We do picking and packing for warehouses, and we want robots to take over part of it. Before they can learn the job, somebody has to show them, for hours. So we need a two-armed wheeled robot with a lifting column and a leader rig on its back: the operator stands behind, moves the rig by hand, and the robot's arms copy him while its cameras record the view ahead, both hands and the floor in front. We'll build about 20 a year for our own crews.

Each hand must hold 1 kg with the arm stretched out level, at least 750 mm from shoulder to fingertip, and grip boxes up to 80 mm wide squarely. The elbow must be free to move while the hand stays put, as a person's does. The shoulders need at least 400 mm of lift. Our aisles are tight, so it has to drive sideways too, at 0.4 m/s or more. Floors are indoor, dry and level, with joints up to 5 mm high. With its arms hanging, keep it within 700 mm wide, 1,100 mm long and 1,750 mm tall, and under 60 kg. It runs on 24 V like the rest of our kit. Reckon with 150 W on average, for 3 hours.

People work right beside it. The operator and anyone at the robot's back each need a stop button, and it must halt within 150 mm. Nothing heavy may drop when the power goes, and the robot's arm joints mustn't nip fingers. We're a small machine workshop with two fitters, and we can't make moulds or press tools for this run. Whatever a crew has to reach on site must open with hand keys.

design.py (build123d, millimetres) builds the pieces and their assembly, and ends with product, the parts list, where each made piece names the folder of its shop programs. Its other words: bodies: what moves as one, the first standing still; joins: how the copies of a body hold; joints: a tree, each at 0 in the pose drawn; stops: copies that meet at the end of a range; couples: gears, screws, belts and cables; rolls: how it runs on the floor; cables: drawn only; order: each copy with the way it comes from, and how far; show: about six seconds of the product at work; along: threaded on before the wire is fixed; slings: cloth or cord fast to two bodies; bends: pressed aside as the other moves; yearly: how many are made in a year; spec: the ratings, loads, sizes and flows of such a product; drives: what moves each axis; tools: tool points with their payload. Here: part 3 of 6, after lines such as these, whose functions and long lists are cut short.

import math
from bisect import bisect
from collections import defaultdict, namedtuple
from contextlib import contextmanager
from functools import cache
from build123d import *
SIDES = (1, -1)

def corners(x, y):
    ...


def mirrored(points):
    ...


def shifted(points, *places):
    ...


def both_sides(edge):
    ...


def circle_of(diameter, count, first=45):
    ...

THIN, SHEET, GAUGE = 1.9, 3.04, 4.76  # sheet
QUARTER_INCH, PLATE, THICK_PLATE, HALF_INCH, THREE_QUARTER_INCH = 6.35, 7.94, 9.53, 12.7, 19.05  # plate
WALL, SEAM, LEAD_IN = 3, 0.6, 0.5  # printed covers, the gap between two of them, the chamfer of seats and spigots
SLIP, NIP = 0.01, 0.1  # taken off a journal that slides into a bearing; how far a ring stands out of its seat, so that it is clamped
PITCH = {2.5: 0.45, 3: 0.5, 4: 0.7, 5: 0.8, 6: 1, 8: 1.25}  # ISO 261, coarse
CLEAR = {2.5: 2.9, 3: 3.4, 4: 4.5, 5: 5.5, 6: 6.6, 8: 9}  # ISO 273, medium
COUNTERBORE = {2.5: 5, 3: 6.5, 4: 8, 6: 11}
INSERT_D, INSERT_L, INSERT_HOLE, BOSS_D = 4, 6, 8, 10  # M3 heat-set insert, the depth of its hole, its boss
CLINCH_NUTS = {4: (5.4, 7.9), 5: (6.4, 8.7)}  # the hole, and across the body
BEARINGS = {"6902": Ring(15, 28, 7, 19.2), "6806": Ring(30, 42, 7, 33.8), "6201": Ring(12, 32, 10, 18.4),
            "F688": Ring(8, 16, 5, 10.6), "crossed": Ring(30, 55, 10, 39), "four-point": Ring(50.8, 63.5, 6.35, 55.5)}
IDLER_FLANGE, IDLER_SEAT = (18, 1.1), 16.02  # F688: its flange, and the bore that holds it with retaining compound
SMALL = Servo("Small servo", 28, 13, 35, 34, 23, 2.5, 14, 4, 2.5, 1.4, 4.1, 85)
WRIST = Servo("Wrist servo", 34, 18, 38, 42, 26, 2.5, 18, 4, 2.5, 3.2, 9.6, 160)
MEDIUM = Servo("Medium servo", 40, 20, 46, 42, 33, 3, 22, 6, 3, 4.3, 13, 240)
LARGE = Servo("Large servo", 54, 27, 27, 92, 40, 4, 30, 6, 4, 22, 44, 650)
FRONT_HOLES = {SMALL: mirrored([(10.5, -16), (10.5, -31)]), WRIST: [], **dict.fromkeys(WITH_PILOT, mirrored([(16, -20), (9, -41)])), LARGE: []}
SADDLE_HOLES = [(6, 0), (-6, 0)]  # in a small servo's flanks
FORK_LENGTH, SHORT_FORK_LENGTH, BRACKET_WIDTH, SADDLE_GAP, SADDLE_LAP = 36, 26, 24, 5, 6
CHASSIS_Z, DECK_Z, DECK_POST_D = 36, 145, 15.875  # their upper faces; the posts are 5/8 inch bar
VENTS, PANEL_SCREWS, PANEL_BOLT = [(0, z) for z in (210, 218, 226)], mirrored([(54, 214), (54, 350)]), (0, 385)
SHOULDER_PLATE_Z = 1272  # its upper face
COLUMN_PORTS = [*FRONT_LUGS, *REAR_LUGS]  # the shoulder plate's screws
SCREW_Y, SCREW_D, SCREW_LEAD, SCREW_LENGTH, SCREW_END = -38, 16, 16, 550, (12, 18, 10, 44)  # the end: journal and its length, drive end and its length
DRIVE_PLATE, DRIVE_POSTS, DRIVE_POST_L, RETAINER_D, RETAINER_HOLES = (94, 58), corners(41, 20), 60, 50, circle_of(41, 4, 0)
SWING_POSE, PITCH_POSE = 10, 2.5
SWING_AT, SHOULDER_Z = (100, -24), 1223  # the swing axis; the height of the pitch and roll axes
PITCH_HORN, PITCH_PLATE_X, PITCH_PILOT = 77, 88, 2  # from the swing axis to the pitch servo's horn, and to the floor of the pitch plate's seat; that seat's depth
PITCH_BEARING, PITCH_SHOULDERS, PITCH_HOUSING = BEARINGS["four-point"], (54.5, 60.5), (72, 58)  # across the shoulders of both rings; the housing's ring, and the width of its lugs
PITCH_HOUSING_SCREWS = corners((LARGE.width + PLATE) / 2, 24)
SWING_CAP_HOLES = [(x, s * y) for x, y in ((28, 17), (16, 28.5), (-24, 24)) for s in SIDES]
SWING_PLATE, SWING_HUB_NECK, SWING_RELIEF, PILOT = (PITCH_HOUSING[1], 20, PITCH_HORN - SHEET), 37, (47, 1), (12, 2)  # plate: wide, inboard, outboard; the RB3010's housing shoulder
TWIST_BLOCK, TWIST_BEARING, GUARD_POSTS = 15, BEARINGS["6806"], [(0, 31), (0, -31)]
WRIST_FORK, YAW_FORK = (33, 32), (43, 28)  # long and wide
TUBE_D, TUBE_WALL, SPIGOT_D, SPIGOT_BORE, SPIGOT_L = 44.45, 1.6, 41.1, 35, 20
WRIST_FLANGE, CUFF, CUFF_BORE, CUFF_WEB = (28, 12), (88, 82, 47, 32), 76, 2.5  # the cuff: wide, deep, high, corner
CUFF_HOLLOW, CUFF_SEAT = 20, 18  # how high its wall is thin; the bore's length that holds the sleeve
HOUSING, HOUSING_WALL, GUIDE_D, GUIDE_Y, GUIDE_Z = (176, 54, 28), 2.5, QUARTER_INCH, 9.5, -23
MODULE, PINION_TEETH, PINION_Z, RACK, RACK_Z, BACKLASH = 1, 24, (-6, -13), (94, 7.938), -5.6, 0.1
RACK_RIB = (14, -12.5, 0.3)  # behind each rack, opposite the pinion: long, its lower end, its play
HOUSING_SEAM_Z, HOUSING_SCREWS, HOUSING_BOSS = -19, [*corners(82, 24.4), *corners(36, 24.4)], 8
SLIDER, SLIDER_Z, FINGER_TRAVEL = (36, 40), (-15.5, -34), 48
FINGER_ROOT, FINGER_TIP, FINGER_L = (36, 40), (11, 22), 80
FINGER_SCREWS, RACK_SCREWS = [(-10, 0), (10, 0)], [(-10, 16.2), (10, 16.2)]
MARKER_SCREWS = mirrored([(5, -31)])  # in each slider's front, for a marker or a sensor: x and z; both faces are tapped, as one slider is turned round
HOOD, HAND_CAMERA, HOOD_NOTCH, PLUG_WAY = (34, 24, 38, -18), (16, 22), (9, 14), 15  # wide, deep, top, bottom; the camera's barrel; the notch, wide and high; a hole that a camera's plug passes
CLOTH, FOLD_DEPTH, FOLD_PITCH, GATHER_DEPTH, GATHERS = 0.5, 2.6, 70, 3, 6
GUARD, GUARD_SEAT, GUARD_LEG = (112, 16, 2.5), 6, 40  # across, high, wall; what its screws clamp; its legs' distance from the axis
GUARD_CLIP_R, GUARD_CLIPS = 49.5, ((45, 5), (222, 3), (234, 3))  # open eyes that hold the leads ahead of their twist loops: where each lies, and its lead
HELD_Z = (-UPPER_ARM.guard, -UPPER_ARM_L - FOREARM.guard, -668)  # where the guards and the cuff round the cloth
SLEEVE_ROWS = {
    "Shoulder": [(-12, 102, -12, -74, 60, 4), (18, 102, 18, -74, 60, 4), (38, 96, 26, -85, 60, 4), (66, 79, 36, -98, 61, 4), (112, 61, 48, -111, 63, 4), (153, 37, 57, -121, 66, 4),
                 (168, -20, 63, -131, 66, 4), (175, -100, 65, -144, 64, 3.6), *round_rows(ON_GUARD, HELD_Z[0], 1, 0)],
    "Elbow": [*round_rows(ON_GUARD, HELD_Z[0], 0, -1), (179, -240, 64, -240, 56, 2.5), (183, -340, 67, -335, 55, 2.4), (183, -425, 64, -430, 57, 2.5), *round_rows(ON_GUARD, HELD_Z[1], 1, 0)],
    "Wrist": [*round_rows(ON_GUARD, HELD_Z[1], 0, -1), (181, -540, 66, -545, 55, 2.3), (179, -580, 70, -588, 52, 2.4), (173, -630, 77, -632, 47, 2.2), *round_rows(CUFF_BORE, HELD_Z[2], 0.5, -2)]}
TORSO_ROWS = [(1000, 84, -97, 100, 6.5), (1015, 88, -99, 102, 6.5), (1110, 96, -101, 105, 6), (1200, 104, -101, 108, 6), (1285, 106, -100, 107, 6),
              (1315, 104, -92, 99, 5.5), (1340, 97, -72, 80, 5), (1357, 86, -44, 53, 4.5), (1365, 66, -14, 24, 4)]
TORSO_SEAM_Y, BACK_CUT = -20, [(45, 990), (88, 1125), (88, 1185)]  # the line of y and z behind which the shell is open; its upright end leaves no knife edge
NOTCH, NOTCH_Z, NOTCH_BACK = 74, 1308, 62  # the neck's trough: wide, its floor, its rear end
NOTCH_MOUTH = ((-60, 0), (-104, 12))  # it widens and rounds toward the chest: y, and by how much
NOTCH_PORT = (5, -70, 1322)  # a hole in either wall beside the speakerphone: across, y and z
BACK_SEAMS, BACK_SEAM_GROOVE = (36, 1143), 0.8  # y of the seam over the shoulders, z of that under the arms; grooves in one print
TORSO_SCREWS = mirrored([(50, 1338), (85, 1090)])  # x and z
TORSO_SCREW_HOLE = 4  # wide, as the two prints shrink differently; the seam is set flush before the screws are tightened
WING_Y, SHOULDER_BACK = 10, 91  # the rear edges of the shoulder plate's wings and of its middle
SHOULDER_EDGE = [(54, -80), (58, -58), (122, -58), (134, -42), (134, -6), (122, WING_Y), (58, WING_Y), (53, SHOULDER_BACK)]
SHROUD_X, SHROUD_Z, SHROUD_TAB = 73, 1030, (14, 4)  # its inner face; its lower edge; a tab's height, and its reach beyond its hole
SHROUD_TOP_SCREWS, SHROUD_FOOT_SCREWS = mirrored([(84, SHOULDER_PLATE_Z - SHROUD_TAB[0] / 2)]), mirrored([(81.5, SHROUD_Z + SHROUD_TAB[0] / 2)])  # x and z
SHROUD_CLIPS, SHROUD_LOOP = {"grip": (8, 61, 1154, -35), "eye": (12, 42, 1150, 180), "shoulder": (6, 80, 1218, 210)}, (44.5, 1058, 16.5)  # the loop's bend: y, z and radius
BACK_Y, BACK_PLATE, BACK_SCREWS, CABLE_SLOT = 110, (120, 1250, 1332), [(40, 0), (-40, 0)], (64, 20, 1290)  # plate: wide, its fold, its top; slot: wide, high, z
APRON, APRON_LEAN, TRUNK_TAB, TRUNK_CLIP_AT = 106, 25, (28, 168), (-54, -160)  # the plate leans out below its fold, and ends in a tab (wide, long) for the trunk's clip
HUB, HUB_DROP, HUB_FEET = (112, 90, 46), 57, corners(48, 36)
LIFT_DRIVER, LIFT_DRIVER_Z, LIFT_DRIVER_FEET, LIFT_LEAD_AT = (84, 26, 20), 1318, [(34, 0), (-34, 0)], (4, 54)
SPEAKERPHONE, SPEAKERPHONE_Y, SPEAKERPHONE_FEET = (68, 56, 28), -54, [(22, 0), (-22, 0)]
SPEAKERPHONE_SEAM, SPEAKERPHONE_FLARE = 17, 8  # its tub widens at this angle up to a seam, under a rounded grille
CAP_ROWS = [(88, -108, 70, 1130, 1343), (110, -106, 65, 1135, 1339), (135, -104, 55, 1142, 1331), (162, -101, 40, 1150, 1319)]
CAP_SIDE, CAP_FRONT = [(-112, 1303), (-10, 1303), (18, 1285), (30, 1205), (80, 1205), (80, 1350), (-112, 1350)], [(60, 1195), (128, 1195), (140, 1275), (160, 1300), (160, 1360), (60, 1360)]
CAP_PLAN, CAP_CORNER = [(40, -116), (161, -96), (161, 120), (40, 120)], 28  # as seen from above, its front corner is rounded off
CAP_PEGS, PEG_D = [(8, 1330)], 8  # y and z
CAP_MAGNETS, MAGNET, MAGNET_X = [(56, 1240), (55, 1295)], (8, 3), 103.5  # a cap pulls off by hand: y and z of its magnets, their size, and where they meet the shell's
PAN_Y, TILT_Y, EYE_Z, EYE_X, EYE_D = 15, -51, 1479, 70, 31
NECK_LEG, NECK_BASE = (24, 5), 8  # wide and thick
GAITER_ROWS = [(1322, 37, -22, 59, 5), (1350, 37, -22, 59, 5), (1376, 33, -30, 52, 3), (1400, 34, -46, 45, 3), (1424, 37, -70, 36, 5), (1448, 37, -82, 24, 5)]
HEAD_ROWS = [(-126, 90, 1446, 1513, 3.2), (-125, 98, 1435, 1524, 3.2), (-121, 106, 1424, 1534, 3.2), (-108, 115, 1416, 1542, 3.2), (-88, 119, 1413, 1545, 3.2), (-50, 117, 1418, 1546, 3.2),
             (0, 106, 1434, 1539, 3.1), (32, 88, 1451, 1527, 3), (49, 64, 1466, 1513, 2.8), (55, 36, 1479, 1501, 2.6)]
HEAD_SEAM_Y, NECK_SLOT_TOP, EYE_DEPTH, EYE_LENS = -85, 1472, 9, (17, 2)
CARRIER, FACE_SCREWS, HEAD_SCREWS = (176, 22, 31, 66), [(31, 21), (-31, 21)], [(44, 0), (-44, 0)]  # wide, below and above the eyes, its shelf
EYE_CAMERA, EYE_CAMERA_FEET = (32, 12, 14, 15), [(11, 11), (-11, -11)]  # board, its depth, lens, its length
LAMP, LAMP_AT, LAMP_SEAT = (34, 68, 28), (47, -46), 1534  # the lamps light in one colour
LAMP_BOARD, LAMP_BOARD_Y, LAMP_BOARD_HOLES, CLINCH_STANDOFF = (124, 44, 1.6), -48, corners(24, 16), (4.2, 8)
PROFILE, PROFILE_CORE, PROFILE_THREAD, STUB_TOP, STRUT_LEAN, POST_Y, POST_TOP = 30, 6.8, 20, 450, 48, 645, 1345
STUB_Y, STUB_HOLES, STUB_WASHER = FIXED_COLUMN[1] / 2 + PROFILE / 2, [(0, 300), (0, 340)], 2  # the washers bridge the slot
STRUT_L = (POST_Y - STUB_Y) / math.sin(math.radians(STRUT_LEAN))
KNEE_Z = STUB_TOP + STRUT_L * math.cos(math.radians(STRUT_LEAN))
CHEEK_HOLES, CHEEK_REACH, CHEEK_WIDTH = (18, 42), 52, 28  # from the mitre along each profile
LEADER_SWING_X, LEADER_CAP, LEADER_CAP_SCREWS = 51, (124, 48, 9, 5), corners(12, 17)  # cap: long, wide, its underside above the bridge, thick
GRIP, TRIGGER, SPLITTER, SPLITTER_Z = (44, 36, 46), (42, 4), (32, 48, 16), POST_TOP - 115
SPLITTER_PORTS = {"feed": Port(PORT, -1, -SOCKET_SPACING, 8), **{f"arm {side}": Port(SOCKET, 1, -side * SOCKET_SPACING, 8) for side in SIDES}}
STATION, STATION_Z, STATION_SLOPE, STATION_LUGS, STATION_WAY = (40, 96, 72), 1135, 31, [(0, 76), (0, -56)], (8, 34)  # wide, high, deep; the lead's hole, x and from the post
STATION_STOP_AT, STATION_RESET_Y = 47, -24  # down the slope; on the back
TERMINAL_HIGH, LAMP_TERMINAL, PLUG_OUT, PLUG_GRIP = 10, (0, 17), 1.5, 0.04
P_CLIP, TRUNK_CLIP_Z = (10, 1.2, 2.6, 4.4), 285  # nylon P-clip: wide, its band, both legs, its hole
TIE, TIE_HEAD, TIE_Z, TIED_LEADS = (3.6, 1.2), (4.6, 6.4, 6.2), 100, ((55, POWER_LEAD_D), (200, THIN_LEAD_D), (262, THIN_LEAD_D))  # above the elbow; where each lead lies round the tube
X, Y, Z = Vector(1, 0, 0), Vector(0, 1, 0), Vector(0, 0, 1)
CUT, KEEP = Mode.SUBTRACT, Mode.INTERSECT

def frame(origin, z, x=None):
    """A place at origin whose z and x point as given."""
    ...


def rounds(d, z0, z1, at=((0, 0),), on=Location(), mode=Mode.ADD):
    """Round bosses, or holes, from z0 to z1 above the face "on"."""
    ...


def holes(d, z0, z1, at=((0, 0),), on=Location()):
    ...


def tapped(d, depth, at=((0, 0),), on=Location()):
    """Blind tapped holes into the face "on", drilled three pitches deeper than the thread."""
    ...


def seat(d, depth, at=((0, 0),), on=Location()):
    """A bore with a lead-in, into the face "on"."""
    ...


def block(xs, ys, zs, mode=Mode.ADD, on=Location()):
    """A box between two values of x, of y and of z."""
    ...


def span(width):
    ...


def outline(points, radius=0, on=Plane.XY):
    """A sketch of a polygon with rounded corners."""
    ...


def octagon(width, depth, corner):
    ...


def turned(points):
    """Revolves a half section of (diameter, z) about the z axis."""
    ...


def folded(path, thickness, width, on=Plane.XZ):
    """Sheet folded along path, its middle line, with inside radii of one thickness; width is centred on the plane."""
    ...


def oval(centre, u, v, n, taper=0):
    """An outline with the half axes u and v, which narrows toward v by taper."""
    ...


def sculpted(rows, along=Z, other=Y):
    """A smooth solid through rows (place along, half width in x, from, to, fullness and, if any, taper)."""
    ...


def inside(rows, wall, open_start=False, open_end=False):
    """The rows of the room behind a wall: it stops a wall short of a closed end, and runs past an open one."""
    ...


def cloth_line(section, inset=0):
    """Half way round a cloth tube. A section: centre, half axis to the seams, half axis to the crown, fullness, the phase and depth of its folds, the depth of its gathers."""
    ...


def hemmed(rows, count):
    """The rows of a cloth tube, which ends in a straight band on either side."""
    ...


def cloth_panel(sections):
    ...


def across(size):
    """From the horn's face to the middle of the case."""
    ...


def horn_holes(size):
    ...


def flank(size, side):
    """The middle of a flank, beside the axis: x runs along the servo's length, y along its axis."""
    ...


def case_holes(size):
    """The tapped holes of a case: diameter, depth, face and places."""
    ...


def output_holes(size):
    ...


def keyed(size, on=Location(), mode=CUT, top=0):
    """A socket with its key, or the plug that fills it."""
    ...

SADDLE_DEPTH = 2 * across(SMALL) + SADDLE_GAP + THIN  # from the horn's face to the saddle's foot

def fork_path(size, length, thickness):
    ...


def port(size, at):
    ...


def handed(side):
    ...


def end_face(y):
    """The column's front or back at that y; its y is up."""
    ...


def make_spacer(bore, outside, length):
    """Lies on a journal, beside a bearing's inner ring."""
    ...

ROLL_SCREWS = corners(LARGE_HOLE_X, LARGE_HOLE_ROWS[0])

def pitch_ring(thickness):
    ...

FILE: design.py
def make_pitch_housing():
    with BuildPart() as housing:
        pitch_ring(PLATE)
        seat(PITCH_BEARING.outside, PITCH_BEARING.width - NIP, on=frame((0, 0, 0), -Z))
        holes(COUNTERBORE[3], PLATE, PLATE - 3.2, PITCH_HOUSING_SCREWS)
    return housing.part


def make_pitch_clamp():
    with BuildPart() as clamp:
        pitch_ring(SHEET)
    return clamp.part


def make_pitch_hub():
    """Fits over the pitch servo's horn, whose face lies on z = 0, runs in the four-point bearing, and centres the pitch plate."""
    c, journal, pilot, end = LEAD_IN, PITCH_BEARING.bore - SLIP, LARGE.horn_d - 0.04, PITCH_PLATE_X - PITCH_HORN - NIP
    step, collar = end - PITCH_PILOT, PITCH_SHOULDERS[0]
    with BuildPart() as hub:
        turned([(20, 0), (LARGE.horn_d + 0.04, 0), (LARGE.horn_d + 0.04, c - 2), (LARGE.horn_d + 2 * c, -2), (collar - 2 * c, -2), (collar, c - 2), (collar, 0), (journal, 0), (journal, step - c),
                (journal - 2 * c, step), (pilot, step), (pilot, end - c), (pilot - 2 * c, end), (20, end)])
        holes(CLEAR[4], 0, end, horn_holes(LARGE))
    return hub.part


def make_pitch_spacer():
    return make_spacer(PITCH_BEARING.bore, PITCH_SHOULDERS[0], PITCH_PLATE_X - PITCH_PILOT - PITCH_HORN - PITCH_BEARING.width)


def make_pitch_plate():
    """Between the pitch hub, whose seat ends on z = 0, and the roll servo's flank."""
    inner, outer = -PITCH_PILOT, THICK_PLATE - PITCH_PILOT
    with BuildPart() as plate:
        extrude(outline(corners(LARGE.width / 2, 44), 8, Plane.XY.offset(inner)), amount=THICK_PLATE)
        seat(LARGE.horn_d, PITCH_PILOT, on=frame((0, 0, inner), -Z))
        holes(12, inner, outer)
        holes(CLEAR[4], inner, outer, [*horn_holes(LARGE), *ROLL_SCREWS])
        holes(COUNTERBORE[4], outer, outer - 4.2, horn_holes(LARGE))
        holes(COUNTERBORE[4], inner, inner + 4.2, ROLL_SCREWS)
    return plate.part


def make_wrist_fork():
    """Hinges on the wrist's pitch servo about x, with the idler bearing at -x; its base takes the yaw servo's tail."""
    side, half, (length, width) = frame((0, 0, 0), X), across(MEDIUM), WRIST_FORK
    with BuildPart() as fork:
        folded(fork_path(MEDIUM, length, SHEET), SHEET, width)
        for s in SIDES:
            rounds(width, s * half, s * (half + SHEET), on=side)
        holes(CLEAR[3], half, half + SHEET, horn_holes(MEDIUM), side)
        seat(IDLER_SEAT, SHEET, on=frame((-half - SHEET, 0, 0), -X))
        holes(CLEAR[2.5], -length, SHEET - length, horn_holes(WRIST))
    return fork.part


def make_sleeve_guard(link):
    """A hoop that hangs from the underside of a twist block, and holds the leads ahead of their loops."""
    (d, high, wall), post = GUARD, GUARD_POSTS[0][1]
    bottom = link.drop + TWIST_BLOCK - link.guard - high / 2
    with BuildPart() as guard:
        with BuildSketch(Plane.XY.offset(bottom)):
            Circle(d / 2)
            Circle(d / 2 - wall, mode=CUT)
            for angle, lead in [(turn, lead) for angle, lead in GUARD_CLIPS for turn in (angle, 180 - angle)]:
                with PolarLocations(GUARD_CLIP_R, 1, angle):
                    with Locations((1, 0)):
                        Rectangle(2 * (d / 2 - GUARD_CLIP_R - wall), lead + 4)
                    Circle(lead / 2 + 0.1, mode=CUT)
                    Rectangle(lead + 2, 0.7 * lead, align=(Align.MAX, Align.CENTER), mode=CUT)
        extrude(amount=high)
        rounds(BOSS_D, -high, 0, GUARD_POSTS)
        for side in SIDES:
            block(span(2 * wall), (side * post, side * (d / 2 - 1)), (-high, 0))
            block(span(2 * wall), (side * GUARD_LEG, side * (d / 2 - 1)), (bottom, 0))
        holes(CLEAR[3], -high, 0, GUARD_POSTS)
        holes(6.2, -high, -GUARD_SEAT, GUARD_POSTS)
    return guard.part


def sleeve_sections(length, way):
    sections = []
    for x0, z0, x1, z1, depth, n in hemmed(SLEEVE_ROWS[length], 28):
        fade = max(0, min(1, -z0 / 80, *[(abs(z0 - z) - GUARD[1]) / 20 for z in HELD_Z]))
        gather = GATHER_DEPTH * max(0, min(1, (x0 - 18.1) / 15, (150 - x0) / 80)) * (z0 > 0)  # beside the elastic band at its root
        sections.append((Vector(x0 + x1, 0, z0 + z1) / 2, Vector(x0 - x1, 0, z0 - z1) / 2, Y * way * depth, n, 2 * math.pi * z0 / FOLD_PITCH, FOLD_DEPTH * fade, gather))
    return sections


def make_sleeve_panel(length, way):
    """The front or back half of a length of sleeve."""
    # The cloth is stretched over a last in three lengths that are sewn end to end, with regular folds, not pieced from flat panels
    with BuildPart() as half:
        add(cloth_panel(sleeve_sections(length, way)))
    return half.part


# ======== Hand
HAND_DROP = YAW_FORK[0] + WRIST_FLANGE[1] + CUFF_WEB + SADDLE_DEPTH - SMALL.horn_t  # from the wrist's yaw axis to the housing's roof
GRIP_SERVO = frame((0, 0, -SMALL.horn_t), -Z, -X)
SLIDER_X = FINGER_TRAVEL + SLIDER[0] / 2 + 0.1  # a slider's middle, open

PITCH_RADIUS = MODULE * PINION_TEETH / 2
GUIDE_L = 2 * (SLIDER_X + SLIDER[0] / 2)


def make_wrist_flange():
    with BuildPart() as flange:
        rounds(WRIST_FLANGE[0], 0, WRIST_FLANGE[1])
        chamfer(flange.edges().filter_by(GeomType.CIRCLE), LEAD_IN)
        holes(6, 0, WRIST_FLANGE[1])
        holes(2.5, 0, WRIST_FLANGE[1], horn_holes(SMALL))
    return flange.part


def make_cuff():
    width, depth, high, corner = CUFF
    with BuildPart() as cuff:
        extrude(outline(corners(width / 2, depth / 2), corner), amount=high)
        chamfer(cuff.edges().filter_by(Axis.Z, reverse=True), 1)
        room = outline(corners(width / 2 - CUFF_WEB, depth / 2 - CUFF_WEB), corner - CUFF_WEB, Plane.XY.offset(CUFF_HOLLOW))
        extrude(room, amount=CUFF_WEB - CUFF_HOLLOW, mode=CUT)
        extrude(room, amount=high - CUFF_HOLLOW - CUFF_SEAT, taper=40, mode=CUT)
        holes(CUFF_BORE, CUFF_WEB, high)
        holes(CLEAR[2.5], 0, CUFF_WEB, horn_holes(SMALL))
        holes(16, 0, CUFF_WEB, circle_of(54, 8, 0))  # for the cables
    return cuff.part


def gripper_walls(z0, z1):
    length, depth, _ = HOUSING
    with BuildSketch(Plane.XY.offset(z0)) as section:
        add(outline(octagon(length, depth, 1.5)))
        with Locations(*HOUSING_SCREWS):
            Circle(HOUSING_BOSS / 2)
    extrude(section.sketch, amount=z1 - z0)
    with BuildSketch(Plane.XY.offset(min(z0, -HOUSING_WALL))) as room:
        Rectangle(GUIDE_L, depth - 2 * HOUSING_WALL)
        with Locations(*HOUSING_SCREWS):
            Circle(HOUSING_BOSS / 2, mode=CUT)
    extrude(room.sketch, amount=-HOUSING[2], mode=CUT)


def make_gripper_housing():
    _, depth, high = HOUSING
    with BuildPart() as housing:
        gripper_walls(0, HOUSING_SEAM_Z)
        block(span(HOOD[0]), (-SMALL.tail, HOUSING_WALL - depth / 2), (0, -high / 2))
        for side in SIDES:
            block(span(RACK_RIB[0]), (side * (PITCH_RADIUS - MODULE + RACK[1] + RACK_RIB[2]), side * (depth / 2 - 1)), (-HOUSING_WALL, RACK_RIB[1]))
        holes(SMALL.horn_d + 4, 0, -HOUSING_WALL)
        holes(CLEAR[2.5], 0, -HOUSING_WALL, FRONT_HOLES[SMALL])
        holes(5.6, -HOUSING_WALL, -high, FRONT_HOLES[SMALL][2:])
        holes(CLEAR[3], 0, HOUSING_SEAM_Z, HOUSING_SCREWS)
    return housing.part


def make_gripper_frame():
    """Closes the housing from below, and holds the guide rods."""
    length, _, high = HOUSING
    with BuildPart() as rim:
        gripper_walls(HOUSING_SEAM_Z, -high)
        holes(INSERT_D, HOUSING_SEAM_Z, HOUSING_SEAM_Z - INSERT_HOLE + 1, HOUSING_SCREWS)
        holes(CLEAR[3], -length, length, [(s * GUIDE_Y, GUIDE_Z) for s in SIDES], frame((0, 0, 0), X))
    return rim.part


def make_pinion():
    """Its teeth are involutes; a gap lies on +x."""
    pitch, base, root, tip = PITCH_RADIUS, PITCH_RADIUS * math.cos(math.radians(20)), PITCH_RADIUS - 1.25 * MODULE, PITCH_RADIUS + MODULE
    involute = lambda r: math.tan(a := math.acos(min(base / r, 1))) - a
    half_gap = lambda r: (math.pi * MODULE / 2 + BACKLASH) / (2 * pitch) - involute(pitch) + involute(r)
    flank_points = [(r * math.cos(half_gap(r)), r * math.sin(half_gap(r))) for r in (root, base, (base + pitch) / 2, pitch, (pitch + tip) / 2, tip + 0.1)]
    with BuildPart() as pinion:
        rounds(2 * root - 1.5, -SMALL.horn_t, PINION_Z[0])
        rounds(2 * tip, *PINION_Z)
        with BuildSketch(Plane.XY.offset(PINION_Z[0])):
            with PolarLocations(0, PINION_TEETH):
                Polygon(*[(x, -y) for x, y in flank_points], *flank_points[::-1], align=None)
        extrude(amount=PINION_Z[1] - PINION_Z[0], mode=CUT)
        holes(6, 0, PINION_Z[1])
        holes(CLEAR[2.5], 0, PINION_Z[1], horn_holes(SMALL))
    return pinion.part


RACK_END = SLIDER_X + SLIDER[0] / 2 - 1
RACK_GAPS = [x for x in ((k + 0.5) * math.pi * MODULE for k in range(-3, 20)) if x > RACK_END - RACK[0] + 1]  # a tooth stands on x = 0


def make_rack():
    tips, lean = PITCH_RADIUS - MODULE, math.tan(math.radians(20))
    half = (math.pi * MODULE / 2 + BACKLASH) / 2
    gap = [(half + lean * (MODULE + 0.1), tips - 0.1), (half - lean * 1.25 * MODULE, PITCH_RADIUS + 1.25 * MODULE)]
    with BuildPart() as rack:
        block((RACK_END - RACK[0], RACK_END), (tips, tips + RACK[1]), (RACK_Z, RACK_Z - RACK[1]))
        with BuildSketch(Plane.XY.offset(RACK_Z)):
            with Locations(*[(x, 0) for x in RACK_GAPS]):
                Polygon(*both_sides(gap), align=None)
        extrude(amount=-RACK[1], mode=CUT)
        holes(2.5, RACK_Z, RACK_Z - RACK[1], shifted(RACK_SCREWS, (SLIDER_X, 0)))
    return rack.part


def make_slider():
    top, bottom = SLIDER_Z
    with BuildPart() as slider:
        extrude(outline(corners(SLIDER[0] / 2, SLIDER[1] / 2), 2, Plane.XY.offset(bottom)), amount=RACK_Z - RACK[1] - bottom)
        block(span(SLIDER[0]), (-SLIDER[1], PITCH_RADIUS + 1.5), (top, 0), CUT)
        holes(GUIDE_D + 0.15, -SLIDER[0], SLIDER[0], [(s * GUIDE_Y, GUIDE_Z) for s in SIDES], frame((0, 0, 0), X))
        holes(CLEAR[3], 0, bottom, FINGER_SCREWS)
        holes(COUNTERBORE[3], 0, top - 4, FINGER_SCREWS)
        holes(CLEAR[2.5], 0, bottom, RACK_SCREWS)
        holes(COUNTERBORE[2.5], bottom, bottom + 5, RACK_SCREWS)
        for side in SIDES:
            tapped(2.5, 7, MARKER_SCREWS, end_face(side * SLIDER[1] / 2))
    return slider.part


def make_guide_rod():
    with BuildPart() as rod:
        rounds(GUIDE_D, 0, GUIDE_L)
        tapped(3, 8, on=Pos(0, 0, GUIDE_L))
        tapped(3, 8, on=frame((0, 0, 0), -Z))
    return rod.part


def make_finger():
    """Its gripping face is upright, at -x; the back tapers to the tip."""
    (w0, d0), (w1, d1) = FINGER_ROOT, FINGER_TIP
    with BuildPart() as finger:
        loft([outline(corners(w0 / 2, d0 / 2), 2), outline(shifted(corners(w1 / 2, d1 / 2), ((w1 - w0) / 2, 0)), 2, Plane.XY.offset(-FINGER_L))])
        chamfer(finger.edges().group_by(Axis.Z)[0], 1)
        extrude(outline(both_sides([(d0 / 2 - 7, -14), (d1 / 2 - 3, 22 - FINGER_L)]), 2, Plane.YZ.offset(-w0 / 2)), amount=2, mode=CUT)
        holes(INSERT_D, 0, -INSERT_HOLE, FINGER_SCREWS)
    return finger.part


HOOD_FACE = frame((0, -SMALL.tail - 4, SMALL.high / 2), -Y)
HAND_CAMERA_Y, HOOD_WAY_Z = -SMALL.tail - HOOD[1] / 2, 10


def make_camera_hood():
    width, depth, top, bottom = HOOD
    with BuildPart() as hood:
        block(span(width), (-SMALL.tail, -SMALL.tail - depth), (top, bottom))
        fillet(hood.edges().filter_by(Axis.Z).group_by(Axis.Y)[0], 11)
        holes(HAND_CAMERA[0] + 0.2, bottom, bottom + HAND_CAMERA[1] - 2, [(0, HAND_CAMERA_Y)])
        holes(PLUG_WAY - 0.5, bottom, HOOD_WAY_Z, [(0, HAND_CAMERA_Y)])
        holes(PLUG_WAY, -width, width, on=frame((0, HAND_CAMERA_Y, HOOD_WAY_Z), X))
        block(span(HOOD_NOTCH[0]), (HAND_CAMERA_Y, -SMALL.tail - depth), (bottom, bottom + HOOD_NOTCH[1]), CUT)
        holes(CLEAR[2.5], -4, 0, horn_holes(SMALL)[:2], HOOD_FACE)
        holes(5.6, 0, depth, horn_holes(SMALL)[:2], HOOD_FACE)
    return hood.part


def make_hand_camera():
    d, length = HAND_CAMERA
    with BuildPart() as camera:
        turned([(0, 0), (d, 0), (d, -length), (d - 3, -length), (d - 7, 1.5 - length), (0, 1.5 - length)])
    return camera.part


# ======== Torso
BACK = frame((0, BACK_Y, 0), Y, -X)  # the face that the back plate lies on; its y is up
FOLD = Pos(0, BACK_Y + SHEET / 2, BACK_PLATE[1])
APRON_FACE = FOLD * Rot(APRON_LEAN, 0, 0) * frame((0, SHEET / 2, 0), Y, -X)  # its outer face; y runs up to the fold
BACK_PATH = [(BACK_Y + SHEET / 2, BACK_PLATE[2]), *[tuple((FOLD * Rot(APRON_LEAN, 0, 0) * Pos(0, 0, -drop)).position)[1:] for drop in (0, TRUNK_TAB[1])]]
BACK_SCREW_Z = SHOULDER_PLATE_Z - HALF_INCH / 2
PAN_HORN = Pos(0, PAN_Y, SHOULDER_PLATE_Z + SADDLE_DEPTH) * Rot(0, 0, 180)


def make_shoulder_plate():
    ring, (x, y) = BEARINGS["crossed"], SWING_AT
    with BuildPart() as plate:
        extrude(outline(both_sides(SHOULDER_EDGE), 7), amount=-HALF_INCH)
        holes(SWING_RELIEF[0], 0, -HALF_INCH, mirrored([SWING_AT]))
        seat(ring.outside, ring.width - NIP, mirrored([SWING_AT]))
        holes(4, 0, -HALF_INCH, mirrored(shifted(SWING_CAP_HOLES, SWING_AT)))
        holes(CLEAR[6], 0, -HALF_INCH, COLUMN_PORTS)
        holes(CLEAR[4], 0, -HALF_INCH, shifted(DRIVE_POSTS, (0, SCREW_Y)))
        holes(2.5, 0, -HALF_INCH, shifted(horn_holes(SMALL), (0, PAN_Y)))
        holes(44, 0, -HALF_INCH, [(0, -42)])
        holes(36, 0, -HALF_INCH, [(0, LIFT_LEAD_AT[1])])
        tapped(4, 11, BACK_SCREWS, frame((0, SHOULDER_BACK, -HALF_INCH / 2), Y))
        tapped(3, 7, SHROUD_TOP_SCREWS, Pos(0, 0, -SHOULDER_PLATE_Z) * end_face(WING_Y))
    return plate.part


SHROUD_PATH = both_sides(shifted([(SHROUD_TOP_SCREWS[0][0] + SHROUD_TAB[1] - THIN / 2, WING_Y), (SHROUD_X, WING_Y), (SHROUD_X, SHOULDER_BACK)], (THIN / 2, THIN / 2)))


def shroud_clip(name, side):
    """The place of a clip's screw on the shroud's outside; its x points away from the leads."""
    _, y, z, way = SHROUD_CLIPS[name]
    return frame((side * (SHROUD_X + THIN), y, z), side * X, (0, *circle_of(2, 1, way + 180)[0]))


def make_shroud():
    (high, reach), foot_x = SHROUD_TAB, SHROUD_FOOT_SCREWS[0][0]
    with BuildPart() as shroud:
        folded(SHROUD_PATH, THIN, SHOULDER_PLATE_Z - SHROUD_Z, Plane.XY.offset((SHOULDER_PLATE_Z + SHROUD_Z) / 2))
        block(span(300), (0, WING_Y + 3 * THIN), (SHROUD_Z + high, SHOULDER_PLATE_Z - high), CUT)
        for side in SIDES:
            block((side * (foot_x + reach), side * 150), (0, SHOULDER_BACK), (SHROUD_Z, SHROUD_Z + high), CUT)
        fillet(shroud.edges().filter_by(Axis.Y).filter_by(lambda e: abs(e.center().X) > foot_x), 3)
        extrude(outline([*BACK_CUT[:2], (200, BACK_CUT[1][1]), (200, BACK_CUT[0][1])], on=Plane.YZ), amount=150, both=True, mode=CUT)  # it follows the shell's open edge
        holes(CLEAR[3], 0, THIN, [*SHROUD_TOP_SCREWS, *SHROUD_FOOT_SCREWS], end_face(WING_Y))
        holes(CLEAR[4], 0, THIN, shifted(BACK_SCREWS, (0, BACK_SCREW_Z)), end_face(SHOULDER_BACK))
        for name in SHROUD_CLIPS:
            for side in SIDES:
                holes(CLINCH_NUTS[4][0], 0, -THIN, on=shroud_clip(name, side))
    return shroud.part


def trough(grow):
    with BuildPart() as cutter:
        loft([outline(both_sides([(NOTCH / 2 + flare + grow, NOTCH_Z - grow), (NOTCH / 2 + flare + grow, 1400)]), 3 + flare + grow, Plane.XZ.offset(-y))
              for y, flare in ((NOTCH_BACK + grow, 0), *NOTCH_MOUTH)], ruled=True)
    return cutter.part


def arm_opening(side):
    """The sleeve's root, as a body to cut with."""
    root = Face(Wire([cloth_line(sleeve_sections("Shoulder", way)[0]) for way in SIDES]))
    return Pos(side * SWING_AT[0], SWING_AT[1], SHOULDER_Z) * Rot(0, 0, -side * SWING_POSE) * Rot(-PITCH_POSE, 0, 90 - 90 * side) * Solid.extrude(root, X * 60)


@cache
def torso():
    seam = frame((0, TORSO_SEAM_Y, 0), Y, -X)
    with BuildPart() as room:
        add(sculpted(inside(TORSO_ROWS, WALL, open_start=True)))
        add(trough(WALL), mode=CUT)
        block(span(NOTCH + 2 * WALL), (NOTCH_BACK, NOTCH_BACK + 30), (NOTCH_Z + 26, 1400), CUT)  # a rib behind the trough
        for x, z in TORSO_SCREWS:
            toward = math.copysign(20, x) if z < SHOULDER_Z else math.copysign(11, -x)
            block((x - math.copysign(BOSS_D / 2, toward), x + toward), (TORSO_SEAM_Y - 12, TORSO_SEAM_Y + 7), (z - BOSS_D / 2, z + BOSS_D / 2), CUT)
        block(span(100), (SHOULDER_BACK + THIN, BACK_Y), (BACK_SCREW_Z - 6, BACK_SCREW_Z + 6), CUT)
        for x, z in SHROUD_FOOT_SCREWS:
            block((x - math.copysign(BOSS_D / 2 - 0.5, x), 2 * x), (WING_Y + THIN, WING_Y + THIN + BOSS_D), (z - BOSS_D / 2 - 1, z + BOSS_D / 2 + 1), CUT)
        for side in SIDES:
            rounds(MAGNET[0] + 6, MAGNET_X - MAGNET[1] - 2, 120, [(side * y, z) for y, z in CAP_MAGNETS], frame((0, 0, 0), side * X, side * Y), CUT)
    with BuildPart() as shell:
        add(sculpted(TORSO_ROWS))
        add(trough(0), mode=CUT)
        add(room.part, mode=CUT)
        add([arm_opening(side) for side in SIDES], mode=CUT)
        block(span(NOTCH - 8), (TORSO_SEAM_Y - 3, NOTCH_BACK - 4), (NOTCH_Z - 6, NOTCH_Z + 1), CUT)
        holes(INSERT_D, 0, -INSERT_HOLE, TORSO_SCREWS, seam)
        holes(TORSO_SCREW_HOLE, 0, 10, TORSO_SCREWS, seam)
    return shell.part


def make_chest_shell():
    with BuildPart() as chest:
        add(torso())
        block(span(300), (-200, TORSO_SEAM_Y), (900, 1400), KEEP)
        holes(CLEAR[3], NOTCH_Z - 6, NOTCH_Z + 1, shifted(SPEAKERPHONE_FEET, (0, SPEAKERPHONE_Y)))
        holes(NOTCH_PORT[0], *span(NOTCH + 20), [NOTCH_PORT[1:]], frame((0, 0, 0), X, Y))
    return chest.part


def make_back_shell():
    with BuildPart() as back:
        add(torso())
        block(span(300), (TORSO_SEAM_Y, 200), (900, 1400), KEEP)
        extrude(outline([*BACK_CUT, (200, BACK_CUT[-1][1]), (200, BACK_CUT[0][1])], on=Plane.YZ), amount=150, both=True, mode=CUT)
        (y, z), groove = BACK_SEAMS, BACK_SEAM_GROOVE
        with BuildPart(mode=CUT):
            block(span(300), (y, y + groove), (NOTCH_Z + 12, 1400))
            block(span(300), (-200, 200), (z, z + groove))
            add(sculpted(inside(TORSO_ROWS, groove, open_start=True)), mode=CUT)
        block(span(100), (SHOULDER_BACK + 2 * THIN, BACK_Y), (BACK_SCREW_Z - 5, BACK_SCREW_Z + 5))
        holes(INSERT_D, 0, INSERT_HOLE, SHROUD_FOOT_SCREWS, end_face(WING_Y + THIN))
        holes(CLEAR[4], 0, -20, shifted(BACK_SCREWS, (0, BACK_SCREW_Z)), BACK)
        holes(9, TORSO_SEAM_Y + 10 - BACK_Y, 0, TORSO_SCREWS[:2], BACK)  # for the driver
        extrude(outline(shifted(corners(CABLE_SLOT[0] / 2, CABLE_SLOT[1] / 2), (0, CABLE_SLOT[2])), 6, Plane(BACK)), amount=-20, mode=CUT)
        for side in SIDES:
            holes(PEG_D, 80, 120, [(side * y, z) for y, z in CAP_PEGS], frame((0, 0, 0), side * X, side * Y))
            holes(MAGNET[0] + 0.4, MAGNET_X - MAGNET[1], 120, [(side * y, z) for y, z in CAP_MAGNETS], frame((0, 0, 0), side * X, side * Y))
    return back.part


def make_back_plate():
    width = BACK_PLATE[0]
    with BuildPart() as plate:
        folded(BACK_PATH, SHEET, width, Plane.YZ)
        block((TRUNK_TAB[0] - width / 2, width), (-APRON, -2 * APRON), span(3 * SHEET), CUT, APRON_FACE)
        fillet(plate.edges().filter_by(GeomType.LINE).filter_by(lambda e: abs(e.length - SHEET) < 0.01), 6)
        extrude(outline(shifted(corners(CABLE_SLOT[0] / 2, CABLE_SLOT[1] / 2), (0, CABLE_SLOT[2])), 6, Plane(BACK)), amount=SHEET, mode=CUT)
        holes(CLEAR[4], 0, SHEET, shifted(BACK_SCREWS, (0, BACK_SCREW_Z)), BACK)
        holes(CLEAR[3], 0, SHEET, shifted(LIFT_DRIVER_FEET, (0, LIFT_DRIVER_Z)), BACK)
        holes(CLEAR[3], 0, -SHEET, shifted(HUB_FEET, (0, -HUB_DROP)), APRON_FACE)
        holes(CLEAR[4], 0, -SHEET, [TRUNK_CLIP_AT], APRON_FACE)
    return plate.part


def make_speakerphone():
    w, d, h = SPEAKERPHONE
    at_seam = lambda inset, z: outline(corners(w / 2 - inset, d / 2 - inset), 12 - inset, Plane.XY.offset(SPEAKERPHONE_SEAM + z))
    with BuildPart() as unit:
        extrude(at_seam(0, 0), amount=-SPEAKERPHONE_SEAM, taper=SPEAKERPHONE_FLARE)
        extrude(at_seam(SEAM, 0), amount=SEAM)
        extrude(at_seam(0, SEAM), amount=h - SPEAKERPHONE_SEAM - SEAM)
        fillet(unit.edges().group_by(Axis.Z)[-1], 9)
        holes(3, 0, 7, SPEAKERPHONE_FEET)
        holes(2, h - 2, h, [(5 * i, 5 * j) for i in range(-3, 4) for j in (-1, 0, 1)])
    return unit.part


def cap_body(inset):
    return Solid.make_loft([oval(Vector(x, (y0 + y1) / 2, (z0 + z1) / 2), Y * ((y1 - y0) / 2 - inset), Z * ((z1 - z0) / 2 - inset), 4.2) for x, y0, y1, z0, z1 in CAP_ROWS])


def make_shoulder_cap(side):
    inboard = frame((0, 0, 0), X)
    with BuildPart() as cap:
        add(cap_body(0))
        with BuildPart(mode=CUT):
            add(cap_body(WALL + 0.5))
            rounds(PEG_D + 6, 80, 112, [*CAP_PEGS, *CAP_MAGNETS], inboard, CUT)
        extrude(outline(CAP_SIDE, 8, Plane.YZ), amount=200, mode=KEEP)
        extrude(outline(CAP_FRONT, 12, Plane.XZ), amount=200, both=True, mode=KEEP)
        extrude(outline(CAP_PLAN, CAP_CORNER), amount=1400, mode=KEEP)
        add(sculpted([(z, half + 0.4, y0 - 0.4, y1 + 0.4, n) for z, half, y0, y1, n in TORSO_ROWS]), mode=CUT)
        rounds(PEG_D - 0.3, 92, 108, CAP_PEGS, inboard)
        holes(MAGNET[0] + 0.2, MAGNET_X, MAGNET_X + MAGNET[1], CAP_MAGNETS, inboard)
        handed(side)
    return cap.part


def make_magnet():
    with BuildPart() as magnet:
        rounds(MAGNET[0], 0, MAGNET[1])
        chamfer(magnet.edges().filter_by(GeomType.CIRCLE), 0.15)
    return magnet.part


# ======== Neck and head
CARRIER_BACK = frame((0, TILT_Y - SMALL.tail, EYE_Z), Y, -X)
CARRIER_PATH = shifted([(0, -CARRIER[1]), (0, CARRIER[2]), (CARRIER[3], CARRIER[2])], (TILT_Y - SMALL.tail - THIN / 2, EYE_Z))
SHELF_Z = EYE_Z + CARRIER[2] + THIN / 2


def make_neck_link():
    """Stands on the pan servo's horn, leans forward, and forks round the tilt servo."""
    (width, thick), foot, half = NECK_LEG, PAN_HORN.position.Z, across(SMALL)
    knee = EYE_Z - (PAN_Y - TILT_Y)
    with BuildPart() as link:
        for side in SIDES:
            with BuildSketch(Plane.YZ.offset(side * half)):
                with Locations((PAN_Y, (foot + knee) / 2)):
                    Rectangle(width, knee - foot)
                with Locations(((PAN_Y + TILT_Y) / 2, (knee + EYE_Z) / 2)):
                    SlotCenterToCenter(math.dist((PAN_Y, knee), (TILT_Y, EYE_Z)), width, rotation=135)
            extrude(amount=side * thick)
        block(span(2 * half), (PAN_Y - width / 2, PAN_Y + width / 2), (foot, foot + NECK_BASE))
        block(span(2 * half), (PAN_Y + width / 2 - 3, PAN_Y + width / 2), (foot, knee))
        holes(CLEAR[2.5], 0, NECK_BASE, horn_holes(SMALL), PAN_HORN)
        holes(CLEAR[2.5], -2 * half, 2 * half, horn_holes(SMALL), frame((0, TILT_Y, EYE_Z), X))
    return link.part


def gaiter_sections(way):
    rows = hemmed(GAITER_ROWS, 12)
    return [(Vector(0, (y0 + y1) / 2, z), Y * (y1 - y0) / 2, X * way * half, n, z / 5, max(0, 1.2 - abs(z - 1385) / 25), 0) for z, half, y0, y1, n in rows]


def make_gaiter_panel(way):
    with BuildPart() as half:
        add(cloth_panel(gaiter_sections(way)))
    return half.part


def make_camera_carrier():
    with BuildPart() as carrier:
        folded(CARRIER_PATH, THIN, CARRIER[0], Plane.YZ)
        fillet([*carrier.edges().filter_by(Axis.Y).group_by(Axis.Z)[0], *carrier.edges().filter_by(Axis.Z).group_by(Axis.Y)[-1]], 6)
        holes(CLEAR[2.5], 0, -THIN, [*horn_holes(SMALL), *shifted(EYE_CAMERA_FEET, *mirrored([(EYE_X, 0)]))], CARRIER_BACK)
        holes(CLEAR[3], 0, -THIN, [*FACE_SCREWS, *HEAD_SCREWS], CARRIER_BACK)
        holes(PLUG_WAY, 0, -THIN, mirrored([(EYE_X, 0)]), CARRIER_BACK)  # for the cameras' leads
        holes(CLINCH_STANDOFF[0], SHELF_Z, SHELF_Z - THIN, shifted(LAMP_BOARD_HOLES, (0, LAMP_BOARD_Y)))
    return carrier.part


def make_eye_camera():
    board, depth, lens, length = EYE_CAMERA
    with BuildPart() as camera:
        extrude(outline(corners(board / 2, board / 2), 2), amount=-depth)
        rounds(lens, -depth, -depth - length)
        holes(2.5, 0, -6, EYE_CAMERA_FEET)
    return camera.part


FACE = frame((0, HEAD_ROWS[0][0], EYE_Z), -Y)


@cache
def head():
    with BuildPart() as room:
        add(sculpted(inside(HEAD_ROWS, WALL), Y, Z))
        rounds(EYE_D + 5, 1, -EYE_DEPTH, mirrored([(EYE_X, 0)]), FACE, CUT)
        rounds(BOSS_D, -THIN, -60, [*FACE_SCREWS, *HEAD_SCREWS], CARRIER_BACK, CUT)
        rounds(BOSS_D + 2, 0, 160, HEAD_SCREWS, CARRIER_BACK, CUT)
        block(span(NOTCH + 2 * WALL), (HEAD_SEAM_Y + 1, 200), (1300, GAITER_ROWS[-1][0]), CUT)  # the rim that holds the gaiter
        for x, y in mirrored([LAMP_AT]):
            extrude(outline(shifted(corners(LAMP[0] / 2 + 2.5, LAMP[1] / 2 + 2.5), (x, y)), 14, Plane.XY.offset(LAMP_SEAT - 2.5)), amount=30, mode=CUT)
    with BuildPart() as shell:
        add(sculpted(HEAD_ROWS, Y, Z))
        add(room.part, mode=CUT)
    return shell.part


def make_face_shell():
    with BuildPart() as face:
        add(head())
        block(span(300), (-200, HEAD_SEAM_Y), (1300, 1600), KEEP)
        holes(BOSS_D + 3, -0.5, 5, HEAD_SCREWS, CARRIER_BACK)
        with Locations(*[FACE * Pos(x, 0) for x in (EYE_X, -EYE_X)]):
            CounterSinkHole(EYE_D / 2, EYE_D / 2 + 1, EYE_DEPTH + 1, 90)
        holes(2, 0, -2 * WALL, on=FACE)  # the pinhole between the eyes; no sensor is fitted behind it
        holes(INSERT_D, -THIN, -THIN - INSERT_HOLE, [*FACE_SCREWS, *HEAD_SCREWS], CARRIER_BACK)
    return face.part


def make_head_shell():
    with BuildPart() as back:
        add(head())
        block(span(300), (HEAD_SEAM_Y + SEAM / 2, 200), (1300, 1600), KEEP)
        rounds(BOSS_D + 2, 0, 3, HEAD_SCREWS, CARRIER_BACK)
        block(span(NOTCH), (HEAD_SEAM_Y, 200), (1300, NECK_SLOT_TOP), CUT)
        holes(CLEAR[3], 0, 5, HEAD_SCREWS, CARRIER_BACK)
        holes(8, 5, 200, HEAD_SCREWS, CARRIER_BACK)
        for x, y in mirrored([LAMP_AT]):
            extrude(outline(shifted(corners(LAMP[0] / 2 + 0.2, LAMP[1] / 2 + 0.2), (x, y)), 12.2, Plane.XY.offset(LAMP_SEAT)), amount=30, mode=CUT)
            extrude(outline(shifted(corners(LAMP[0] / 2 - 3, LAMP[1] / 2 - 3), (x, y)), 9, Plane.XY.offset(LAMP_SEAT)), amount=-5, mode=CUT)
    return back.part


def make_eye_bezel():
    d, (lens, thick) = EYE_D - 0.4, EYE_LENS
    with BuildPart() as bezel:
        turned([(d, -1.2), (d - 5, -1.2), (lens + 2.2, -4), (lens + 0.2, -4), (lens + 0.2, -4 - thick), (lens - 3, -4 - thick), (lens - 3, -EYE_DEPTH), (d, -EYE_DEPTH)])
    return bezel.part


def make_eye_lens():
    with BuildPart() as lens:
        rounds(EYE_LENS[0], 0, EYE_LENS[1])
    return lens.part


def make_lamp_cover():
    w, d, high = LAMP
    with BuildPart() as lamp:
        for inset, mode in ((0, Mode.ADD), (2, CUT)):
            with BuildPart(mode=mode) as dome:
                extrude(outline(corners(w / 2 - inset, d / 2 - inset), 12 - inset), amount=10)
                loft([outline(corners(w / 2 - inset - x, d / 2 - inset - 2 * x), 12 - inset - x / 2, Plane.XY.offset(z)) for x, z in ((0, 10), (3, high - inset))])
                fillet(dome.edges().group_by(Axis.Z)[-1], 8 - inset)
    return lamp.part


# ======== Leader rig
def profile_section():
    slot = [(4, 15), (4, 12.8), (8.2, 12.8), (8.2, 10.4), (3.6, 6), (-3.6, 6), (-8.2, 10.4), (-8.2, 12.8), (-4, 12.8), (-4, 15)]
    with BuildSketch() as section:
        RectangleRounded(PROFILE, PROFILE, 2)
        Circle(PROFILE_CORE / 2, mode=CUT)
        with PolarLocations(0, 4):
            Polygon(*slot, align=None, mode=CUT)
    return section.sketch


def leader_profile(length, start, end):
    """Along z from 0 to length; an end with a mitre has the cheeks' holes, a square one is tapped M8."""
    with BuildPart() as bar:
        extrude(Pos(0, 0, -PROFILE) * profile_section(), amount=length + 2 * PROFILE)
        for z, mitre, inward in ((0, start, 1), (length, end, -1)):
            split(bisect_by=Plane((0, 0, z), z_dir=Vector(0, -math.tan(math.radians(mitre)), 1) * inward), keep=Keep.TOP)
            if mitre:
                holes(CLEAR[6], -PROFILE, PROFILE, [(0, z + inward * s) for s in CHEEK_HOLES], frame((0, 0, 0), X))
            else:
                holes(8, z, z + inward * PROFILE_THREAD)
    return bar.part


def make_leader_stub():
    with BuildPart() as stub:
        add(leader_profile(STUB_TOP - DECK_Z, 0, -STRUT_LEAN / 2))
        holes(CLEAR[5], -PROFILE, PROFILE, shifted([*STUB_HOLES, PANEL_BOLT], (0, -DECK_Z)), frame((0, 0, 0), Y, -X))
    return stub.part


def make_leader_strut():
    return leader_profile(STRUT_L, STRUT_LEAN / 2, STRUT_LEAN / 2)


def make_leader_post():
    return leader_profile(POST_TOP - KNEE_Z, -STRUT_LEAN / 2, 0)


CHEEK_WAYS = [(0, -1), (math.sin(math.radians(STRUT_LEAN)), math.cos(math.radians(STRUT_LEAN)))]
CHEEK_BOLTS = [(u * s, v * s) for u, v in CHEEK_WAYS for s in CHEEK_HOLES]
LEADER_SERVO_HOLES = mirrored([(LEADER_SWING_X + y, x) for x, y in FRONT_HOLES[SMALL]])


def make_leader_cheek():
    half = CHEEK_WIDTH / 2
    (u, v), bend = CHEEK_WAYS[1], half * math.tan(math.radians(STRUT_LEAN / 2))
    with BuildPart() as cheek:
        extrude(outline([(-half, -CHEEK_REACH), (half, -CHEEK_REACH), (half, -bend), (u * CHEEK_REACH + v * half, v * CHEEK_REACH - u * half),
                         (u * CHEEK_REACH - v * half, v * CHEEK_REACH + u * half), (-half, bend)], 5), amount=GAUGE)
        holes(CLEAR[6], 0, GAUGE, CHEEK_BOLTS)
    return cheek.part


def make_leader_bridge():
    """Lies on the post, and carries both swing servos by their front faces."""
    with BuildPart() as bridge:
        extrude(outline(both_sides([(22, -23), (LEADER_SWING_X - 11, -14), (LEADER_SWING_X - 11, 14), (22, 23)]), 3), amount=SHEET)
        holes(BRACKET_WIDTH + 3, 0, SHEET, mirrored([(LEADER_SWING_X, 0)]))
        holes(CLEAR[8], 0, SHEET)
        holes(CLEAR[2.5], 0, SHEET, LEADER_SERVO_HOLES)
        holes(3, 0, SHEET, LEADER_CAP_SCREWS)
    return bridge.part


def make_leader_cap():
    length, width, under_z, thick = LEADER_CAP
    with BuildPart() as cap:
        extrude(outline(corners(length / 2, width / 2), 8, Plane.XY.offset(under_z + 1)), amount=thick)
        chamfer(cap.edges().group_by(Axis.Z)[-1], 1)
        rounds(8, 0, under_z + 1, LEADER_CAP_SCREWS)
        holes(CLEAR[3], 0, under_z + thick + 1, LEADER_CAP_SCREWS)
    return cap.part


def make_leader_grip():
    """In the trigger servo's frame: it straddles the nose, and goes on as a handle."""
    width, depth, length = GRIP
    z = -across(SMALL)
    with BuildPart() as grip:
        block(span(SMALL.width + 8), (-12, SMALL.nose + 10), (z - depth / 2 + 2, z + depth / 2 - 2))
        block(span(width), (SMALL.nose + 4, length), (z - depth / 2, z + depth / 2))
        chamfer(grip.edges().filter_by(Axis.Y).filter_by(lambda e: abs(e.center().X) > width / 2 - 1), 4)
        block(span(SMALL.width), (-13, SMALL.nose + 1), (0, 2 * z), CUT)
        block(span(width - 12), (SMALL.nose + 12, length), (z - depth / 2 + 5, z + depth / 2 - 5), CUT)
        for side in SIDES:
            holes(CLEAR[2.5], 0, 4, SADDLE_HOLES, flank(SMALL, side))
    return grip.part


def make_trigger():
    length, thick = TRIGGER
    with BuildPart() as trigger:
        with BuildSketch():
            Circle(SMALL.horn_d / 2)
            add(outline([(-8, 0), (8, 0), (6, length), (-6, length)], 3))
        extrude(amount=thick)
        rounds(12, 0, 18, [(0, length - 6)])
        holes(CLEAR[2.5], 0, thick, horn_holes(SMALL))
    return trigger.part


def make_clinch_nut(d):
    shank, body = CLINCH_NUTS[d]
    with BuildPart() as nut:
        turned([(d, -0.9), (shank, -0.9), (shank, 0), (body, 0), (body, 2), (d, 2)])
    return nut.part


def make_wing_nut():
    with BuildPart() as nut:
        turned([(6, 0), (12, 0), (9.6, 7.8), (6, 7.8)])
        for side in SIDES:
            extrude(outline([(side * x, z) for x, z in ((4.5, 2.8), (11.5, 7.2), (15, 13.8), (10, 15.6), (4.5, 7.8))], on=Plane.XZ), amount=1.2, both=True)
    return nut.part

def make_bus_splitter():
    w, long, high = SPLITTER
    with BuildPart() as box:
        extrude(outline(corners(w / 2, long / 2), 3), amount=high)
        holes(CLEAR[4], 0, high, [(0, 14), (0, -14)])
        for at in SPLITTER_PORTS.values():
            keyed(at.socket, port(SPLITTER, at))
    return box.part


ON_SLOPE = Pos(0, STATION[1] / 2) * Rot(STATION_SLOPE - 90, 0, 0)
STOP_SEAT, RESET_SEAT = ON_SLOPE * Pos(0, -STATION_STOP_AT), Pos(0, STATION_RESET_Y, STATION[2])


def make_stop_box():
    """Open toward the post. It holds the operator's stop button, and the button that resets the safety relay."""
    width, high, deep = STATION
    with BuildPart() as box:
        for inset, mode in ((0, Mode.ADD), (WALL, CUT)):
            with BuildPart(mode=mode):
                extrude(outline(corners(width / 2 - inset, high / 2 - inset), 4 - inset), amount=deep - inset)
                split(bisect_by=Plane(ON_SLOPE).offset(-inset), keep=Keep.BOTTOM)
        for (_, y), side in zip(STATION_LUGS, SIDES):
            with BuildSketch() as lug:
                add(outline([(x, v) for x, vs in ((PROFILE / 2, (0, y + 7 * side)), (-PROFILE / 2, (y + 7 * side, 0))) for v in vs], 5))
                Rectangle(width, high - 2 * WALL - 2, mode=CUT)
            extrude(lug.sketch, amount=4)
        holes(22.3, 0, -WALL, on=STOP_SEAT)
        holes(16.2, 0, -WALL, on=RESET_SEAT)
        holes(CLEAR[4], 0, 4, STATION_LUGS)
        holes(PLUG_WAY, -WALL - 1, 1, on=frame((STATION_WAY[0], -high / 2, STATION_WAY[1]), -Y))
    return box.part


def make_slot_nut():
    """A hammer nut, which lies behind the lips of a slot along y."""
    with BuildPart() as nut:
        extrude(outline(both_sides([(7.9, -2.2), (7.9, -4.4), (5.5, -6.7)]), on=Plane.XZ), amount=3.9, both=True)
        block(span(7.8), span(7.8), (-2.2, -0.7))
        holes(4, 0, -7)
    return nut.part


def make_plug(size):
    with BuildPart() as body:
        keyed((size[0] + PLUG_GRIP, size[1] + PLUG_GRIP, size[2]), mode=Mode.ADD, top=PLUG_OUT)
    return body.part


def clip_reach(d):
    """From the cable to the clip's screw."""
    return d / 2 + 8


def make_p_clip(d):
    """The cable runs along y above x = 0."""
    width, band, legs, hole = P_CLIP
    loop, bend, centre, upper, end = (d + band) / 2, 1 + band / 2, d / 2 + band, legs - band / 2, clip_reach(d) + 5
    fall = math.asin((centre - upper - bend) / (loop + bend))
    knee, fall = (loop + bend) * math.cos(fall), math.degrees(fall)
    with BuildPart() as clip:
        with BuildLine(Plane.XZ) as path:
            Line((end, band / 2), (0, band / 2))
            CenterArc((0, centre), loop, -90, -270 - fall)
            CenterArc((knee, upper + bend), bend, 180 - fall, 90 + fall)
            Line((knee, upper), (end, upper))
        with BuildSketch(Plane((end, 0, band / 2), Y, -X)) as section:
            Rectangle(width, band)
        sweep(section.sketch, path.line)
        holes(hole, 0, legs, [(clip_reach(d), 0)])
        fillet(clip.edges().filter_by(Axis.Z).group_by(Axis.X)[-1], 4)
    return clip.part


def tied_lead(angle, d):
    return circle_of(TUBE_D + d, 1, angle)[0]


def make_cable_tie():
    """Drawn tight round an arm's tube and its leads, with its tail cut off."""
    width, band = TIE
    with BuildPart() as tie:
        block((TUBE_D / 2, TUBE_D / 2 + TIE_HEAD[0]), span(TIE_HEAD[1]), span(TIE_HEAD[2]))
        for grow, mode in ((2 * band, Mode.ADD), (0, CUT)):
            with BuildSketch() as bundle:
                Circle((TUBE_D + grow) / 2)
                for angle, d in TIED_LEADS:
                    lean = math.degrees(math.acos((TUBE_D - d) / (TUBE_D + d)))
                    on_tube, on_lead = ([circle_of(size + grow, 1, angle + s * lean)[0] for s in SIDES] for size in (TUBE_D, d))
                    add(outline([*on_tube, *shifted(on_lead, tied_lead(angle, d))[::-1]]))
                    with Locations(tied_lead(angle, d)):
                        Circle((d + grow) / 2)
            extrude(bundle.sketch, amount=width / 2, both=True, mode=mode)
    return tie.part


# ======== The build: where each copy goes, on which body, and in which order
PLACES, SCREWS, BODIES, STEPS = {}, {}, {"base": []}, [[]]
JOINS, JOINTS, DRIVES, COUPLES, STOPS, SLINGS, BENDS, CABLES, TOOLS = ([] for _ in range(9))
SCREW_NAMES = {"ISO4762": "Cap screw", "ISO7380": "Button screw", "ISO4026": "Set screw"}


def point(place, *local):
    return [round(v, 4) for v in (place * Pos(*local)).position]


def heading(place, way=Z):
    return [round(v, 7) for v in (place * Pos(way)).position - place.position]


def copy_of(piece, place, body):
    PLACES.setdefault(piece, []).append(place)
    name = f"{piece}-{len(PLACES[piece])}"
    BODIES.setdefault(body, []).append(name)
    return name


def put(copies, place, way, travel):
    """way is a direction in that frame, or a list of straight moves outward from the copies' place."""
    STEPS[-1].append({"put": copies, **({"path": way} if isinstance(way, list) else {"from": heading(place, way), "travel": travel})})
    return copies


def fit(piece, place, body, way=Z, travel=60):
    """One copy, which comes from that way of its own frame."""
    return put([copy_of(piece, place, body)], place, way, travel)[0]


def fit_all(piece, face, at, body, way=Z, travel=30):
    return put([copy_of(piece, face * Pos(x, y), body) for x, y in at], face, way, travel)


def screws(d, length, face, at, body, standard="ISO4762", sunk_by=0):
    """Screws whose heads bear on that face, which may lie at the end of a hole. Those that go into metal are set with medium threadlocker."""
    piece = f"{SCREW_NAMES[standard]} M{d}x{length}"
    SCREWS[piece] = (standard, d, length)
    return fit_all(piece, face, at, body, travel=length + sunk_by + 2)


def inserts(face, at, body, host):
    JOINS.extend([name, host, "press"] for name in fit_all("Insert", face, at, body, travel=INSERT_L + 2))


def bearing(size, place, outer_body, inner_body, way=Z, travel=25):
    return put([copy_of(f"Bearing {size} outer ring", place, outer_body), copy_of(f"Bearing {size} inner ring", place, inner_body)], place, way, travel)


@contextmanager
def aside(name, place, way, travel):
    """What is fitted within is built on the bench, and then goes on as one."""
    STEPS.append([])
    yield
    steps = STEPS.pop()
    STEPS[-1].append({"group": name, "steps": steps})
    put([f"@{name}"], place, way, travel)


def cloth(panels, way, body, other):
    """Two panels (piece, place, the copies that it is taped to, the copies that press it aside as they move), sewn into a tube that reaches from one body to another."""
    halves = []
    for (piece, place, holders, pressing), side in zip(panels, SIDES):
        halves.append(fit(piece, place, body, side * way, 90))
        STEPS[-1][-1]["in_place"] = "opened"
        JOINS.extend([halves[-1], holder, "glue"] for holder in holders)
        BENDS.extend([halves[-1], name] for name in pressing)
        SLINGS.append([halves[-1], body, other])
    JOINS.append([*halves, "sew"])
    return halves


def copies_on(body, *words):
    return [name for name in BODIES[body] if any(word in name for word in words)]


def female(d, depth, face, at):
    return [{"male": False, "d": d, "pitch": PITCH[d], "from": point(face, x, y, 0), "to": point(face, x, y, -depth)} for x, y in at]


def male(d, pitch, z0, z1):
    return {"male": True, "d": d, "pitch": pitch, "from": [0, 0, z0], "to": [0, 0, z1]}


def made(folder, material, finish, **more):
    return {"folder": folder, "material": material, "finish": finish, **more}


def bought(name, material, finish, grams, **more):
    return {"bought": name, "material": material, "finish": finish, "grams": grams, **more}


def placed(piece, shape):
    return [place * shape for place in PLACES[piece]]


WORLD = Location()
ALU, ALU_SHEET, ALU_PROFILE, STEEL = "aluminium 6061-T6", "aluminium 5052-H32", "aluminium 6063-T6", "mild steel S235"
BOARD_GREEN = "#1f6b3a plastic"
WHITE, RED_PAINT, RED, BLACK, ANODISED, SLEEVE_CLOTH = "#f4f3ef paint", "#b3202c paint", "#b3202c plastic", "#1c1c1e plastic", "#19191b anodised aluminium", "#eeeef2 fabric"


# ======== Servo joints
Mounted = namedtuple("Mounted", "size place body copies")


def servo(size, place, case_body, output_body, way=-Z, turn=0):
    copies = [copy_of(f"{size.name} case", place, case_body), copy_of(f"{size.name} output", place * Rot(0, 0, turn), output_body)]
    return Mounted(size, place, case_body, put(copies, place, way, 60))


def servo_entry(size, part):
    tapped_holes = case_holes(size) if part == "case" else output_holes(size)
    name = f"bus servo 24 V RS-485, {size.rated} N m continuous, {size.peak} at most, {size.width} x {size.nose + size.tail} x {size.high}, with absolute encoder and output bearing"
    return bought(name, "aluminium", "#232326 plastic" if part == "case" else "dark grey steel", round(size.grams * (0.85 if part == "case" else 0.15)),
                  threads=[thread for row in tapped_holes for thread in female(*row)])


def driven(name, on, moves, unit, axis, travel, speed, pose=0):
    """The hinge that a servo drives; travel counts from the hanging arm, and pose is the angle as drawn."""
    JOINTS.append({"name": name, "type": "hinge", "on": on, "moves": moves, "at": point(unit.place, 0, 0, 0), "axis": axis, "range": [end - pose for end in travel]})
    DRIVES.append({"joint": name, "by": unit.copies, "rated": unit.size.rated, "peak": unit.size.peak, "speed": speed})


def on_x(size):
    """A servo in a hinge's frame: its axis along x, its tail upward."""
    return frame((across(size), 0, 0), X, -Y)
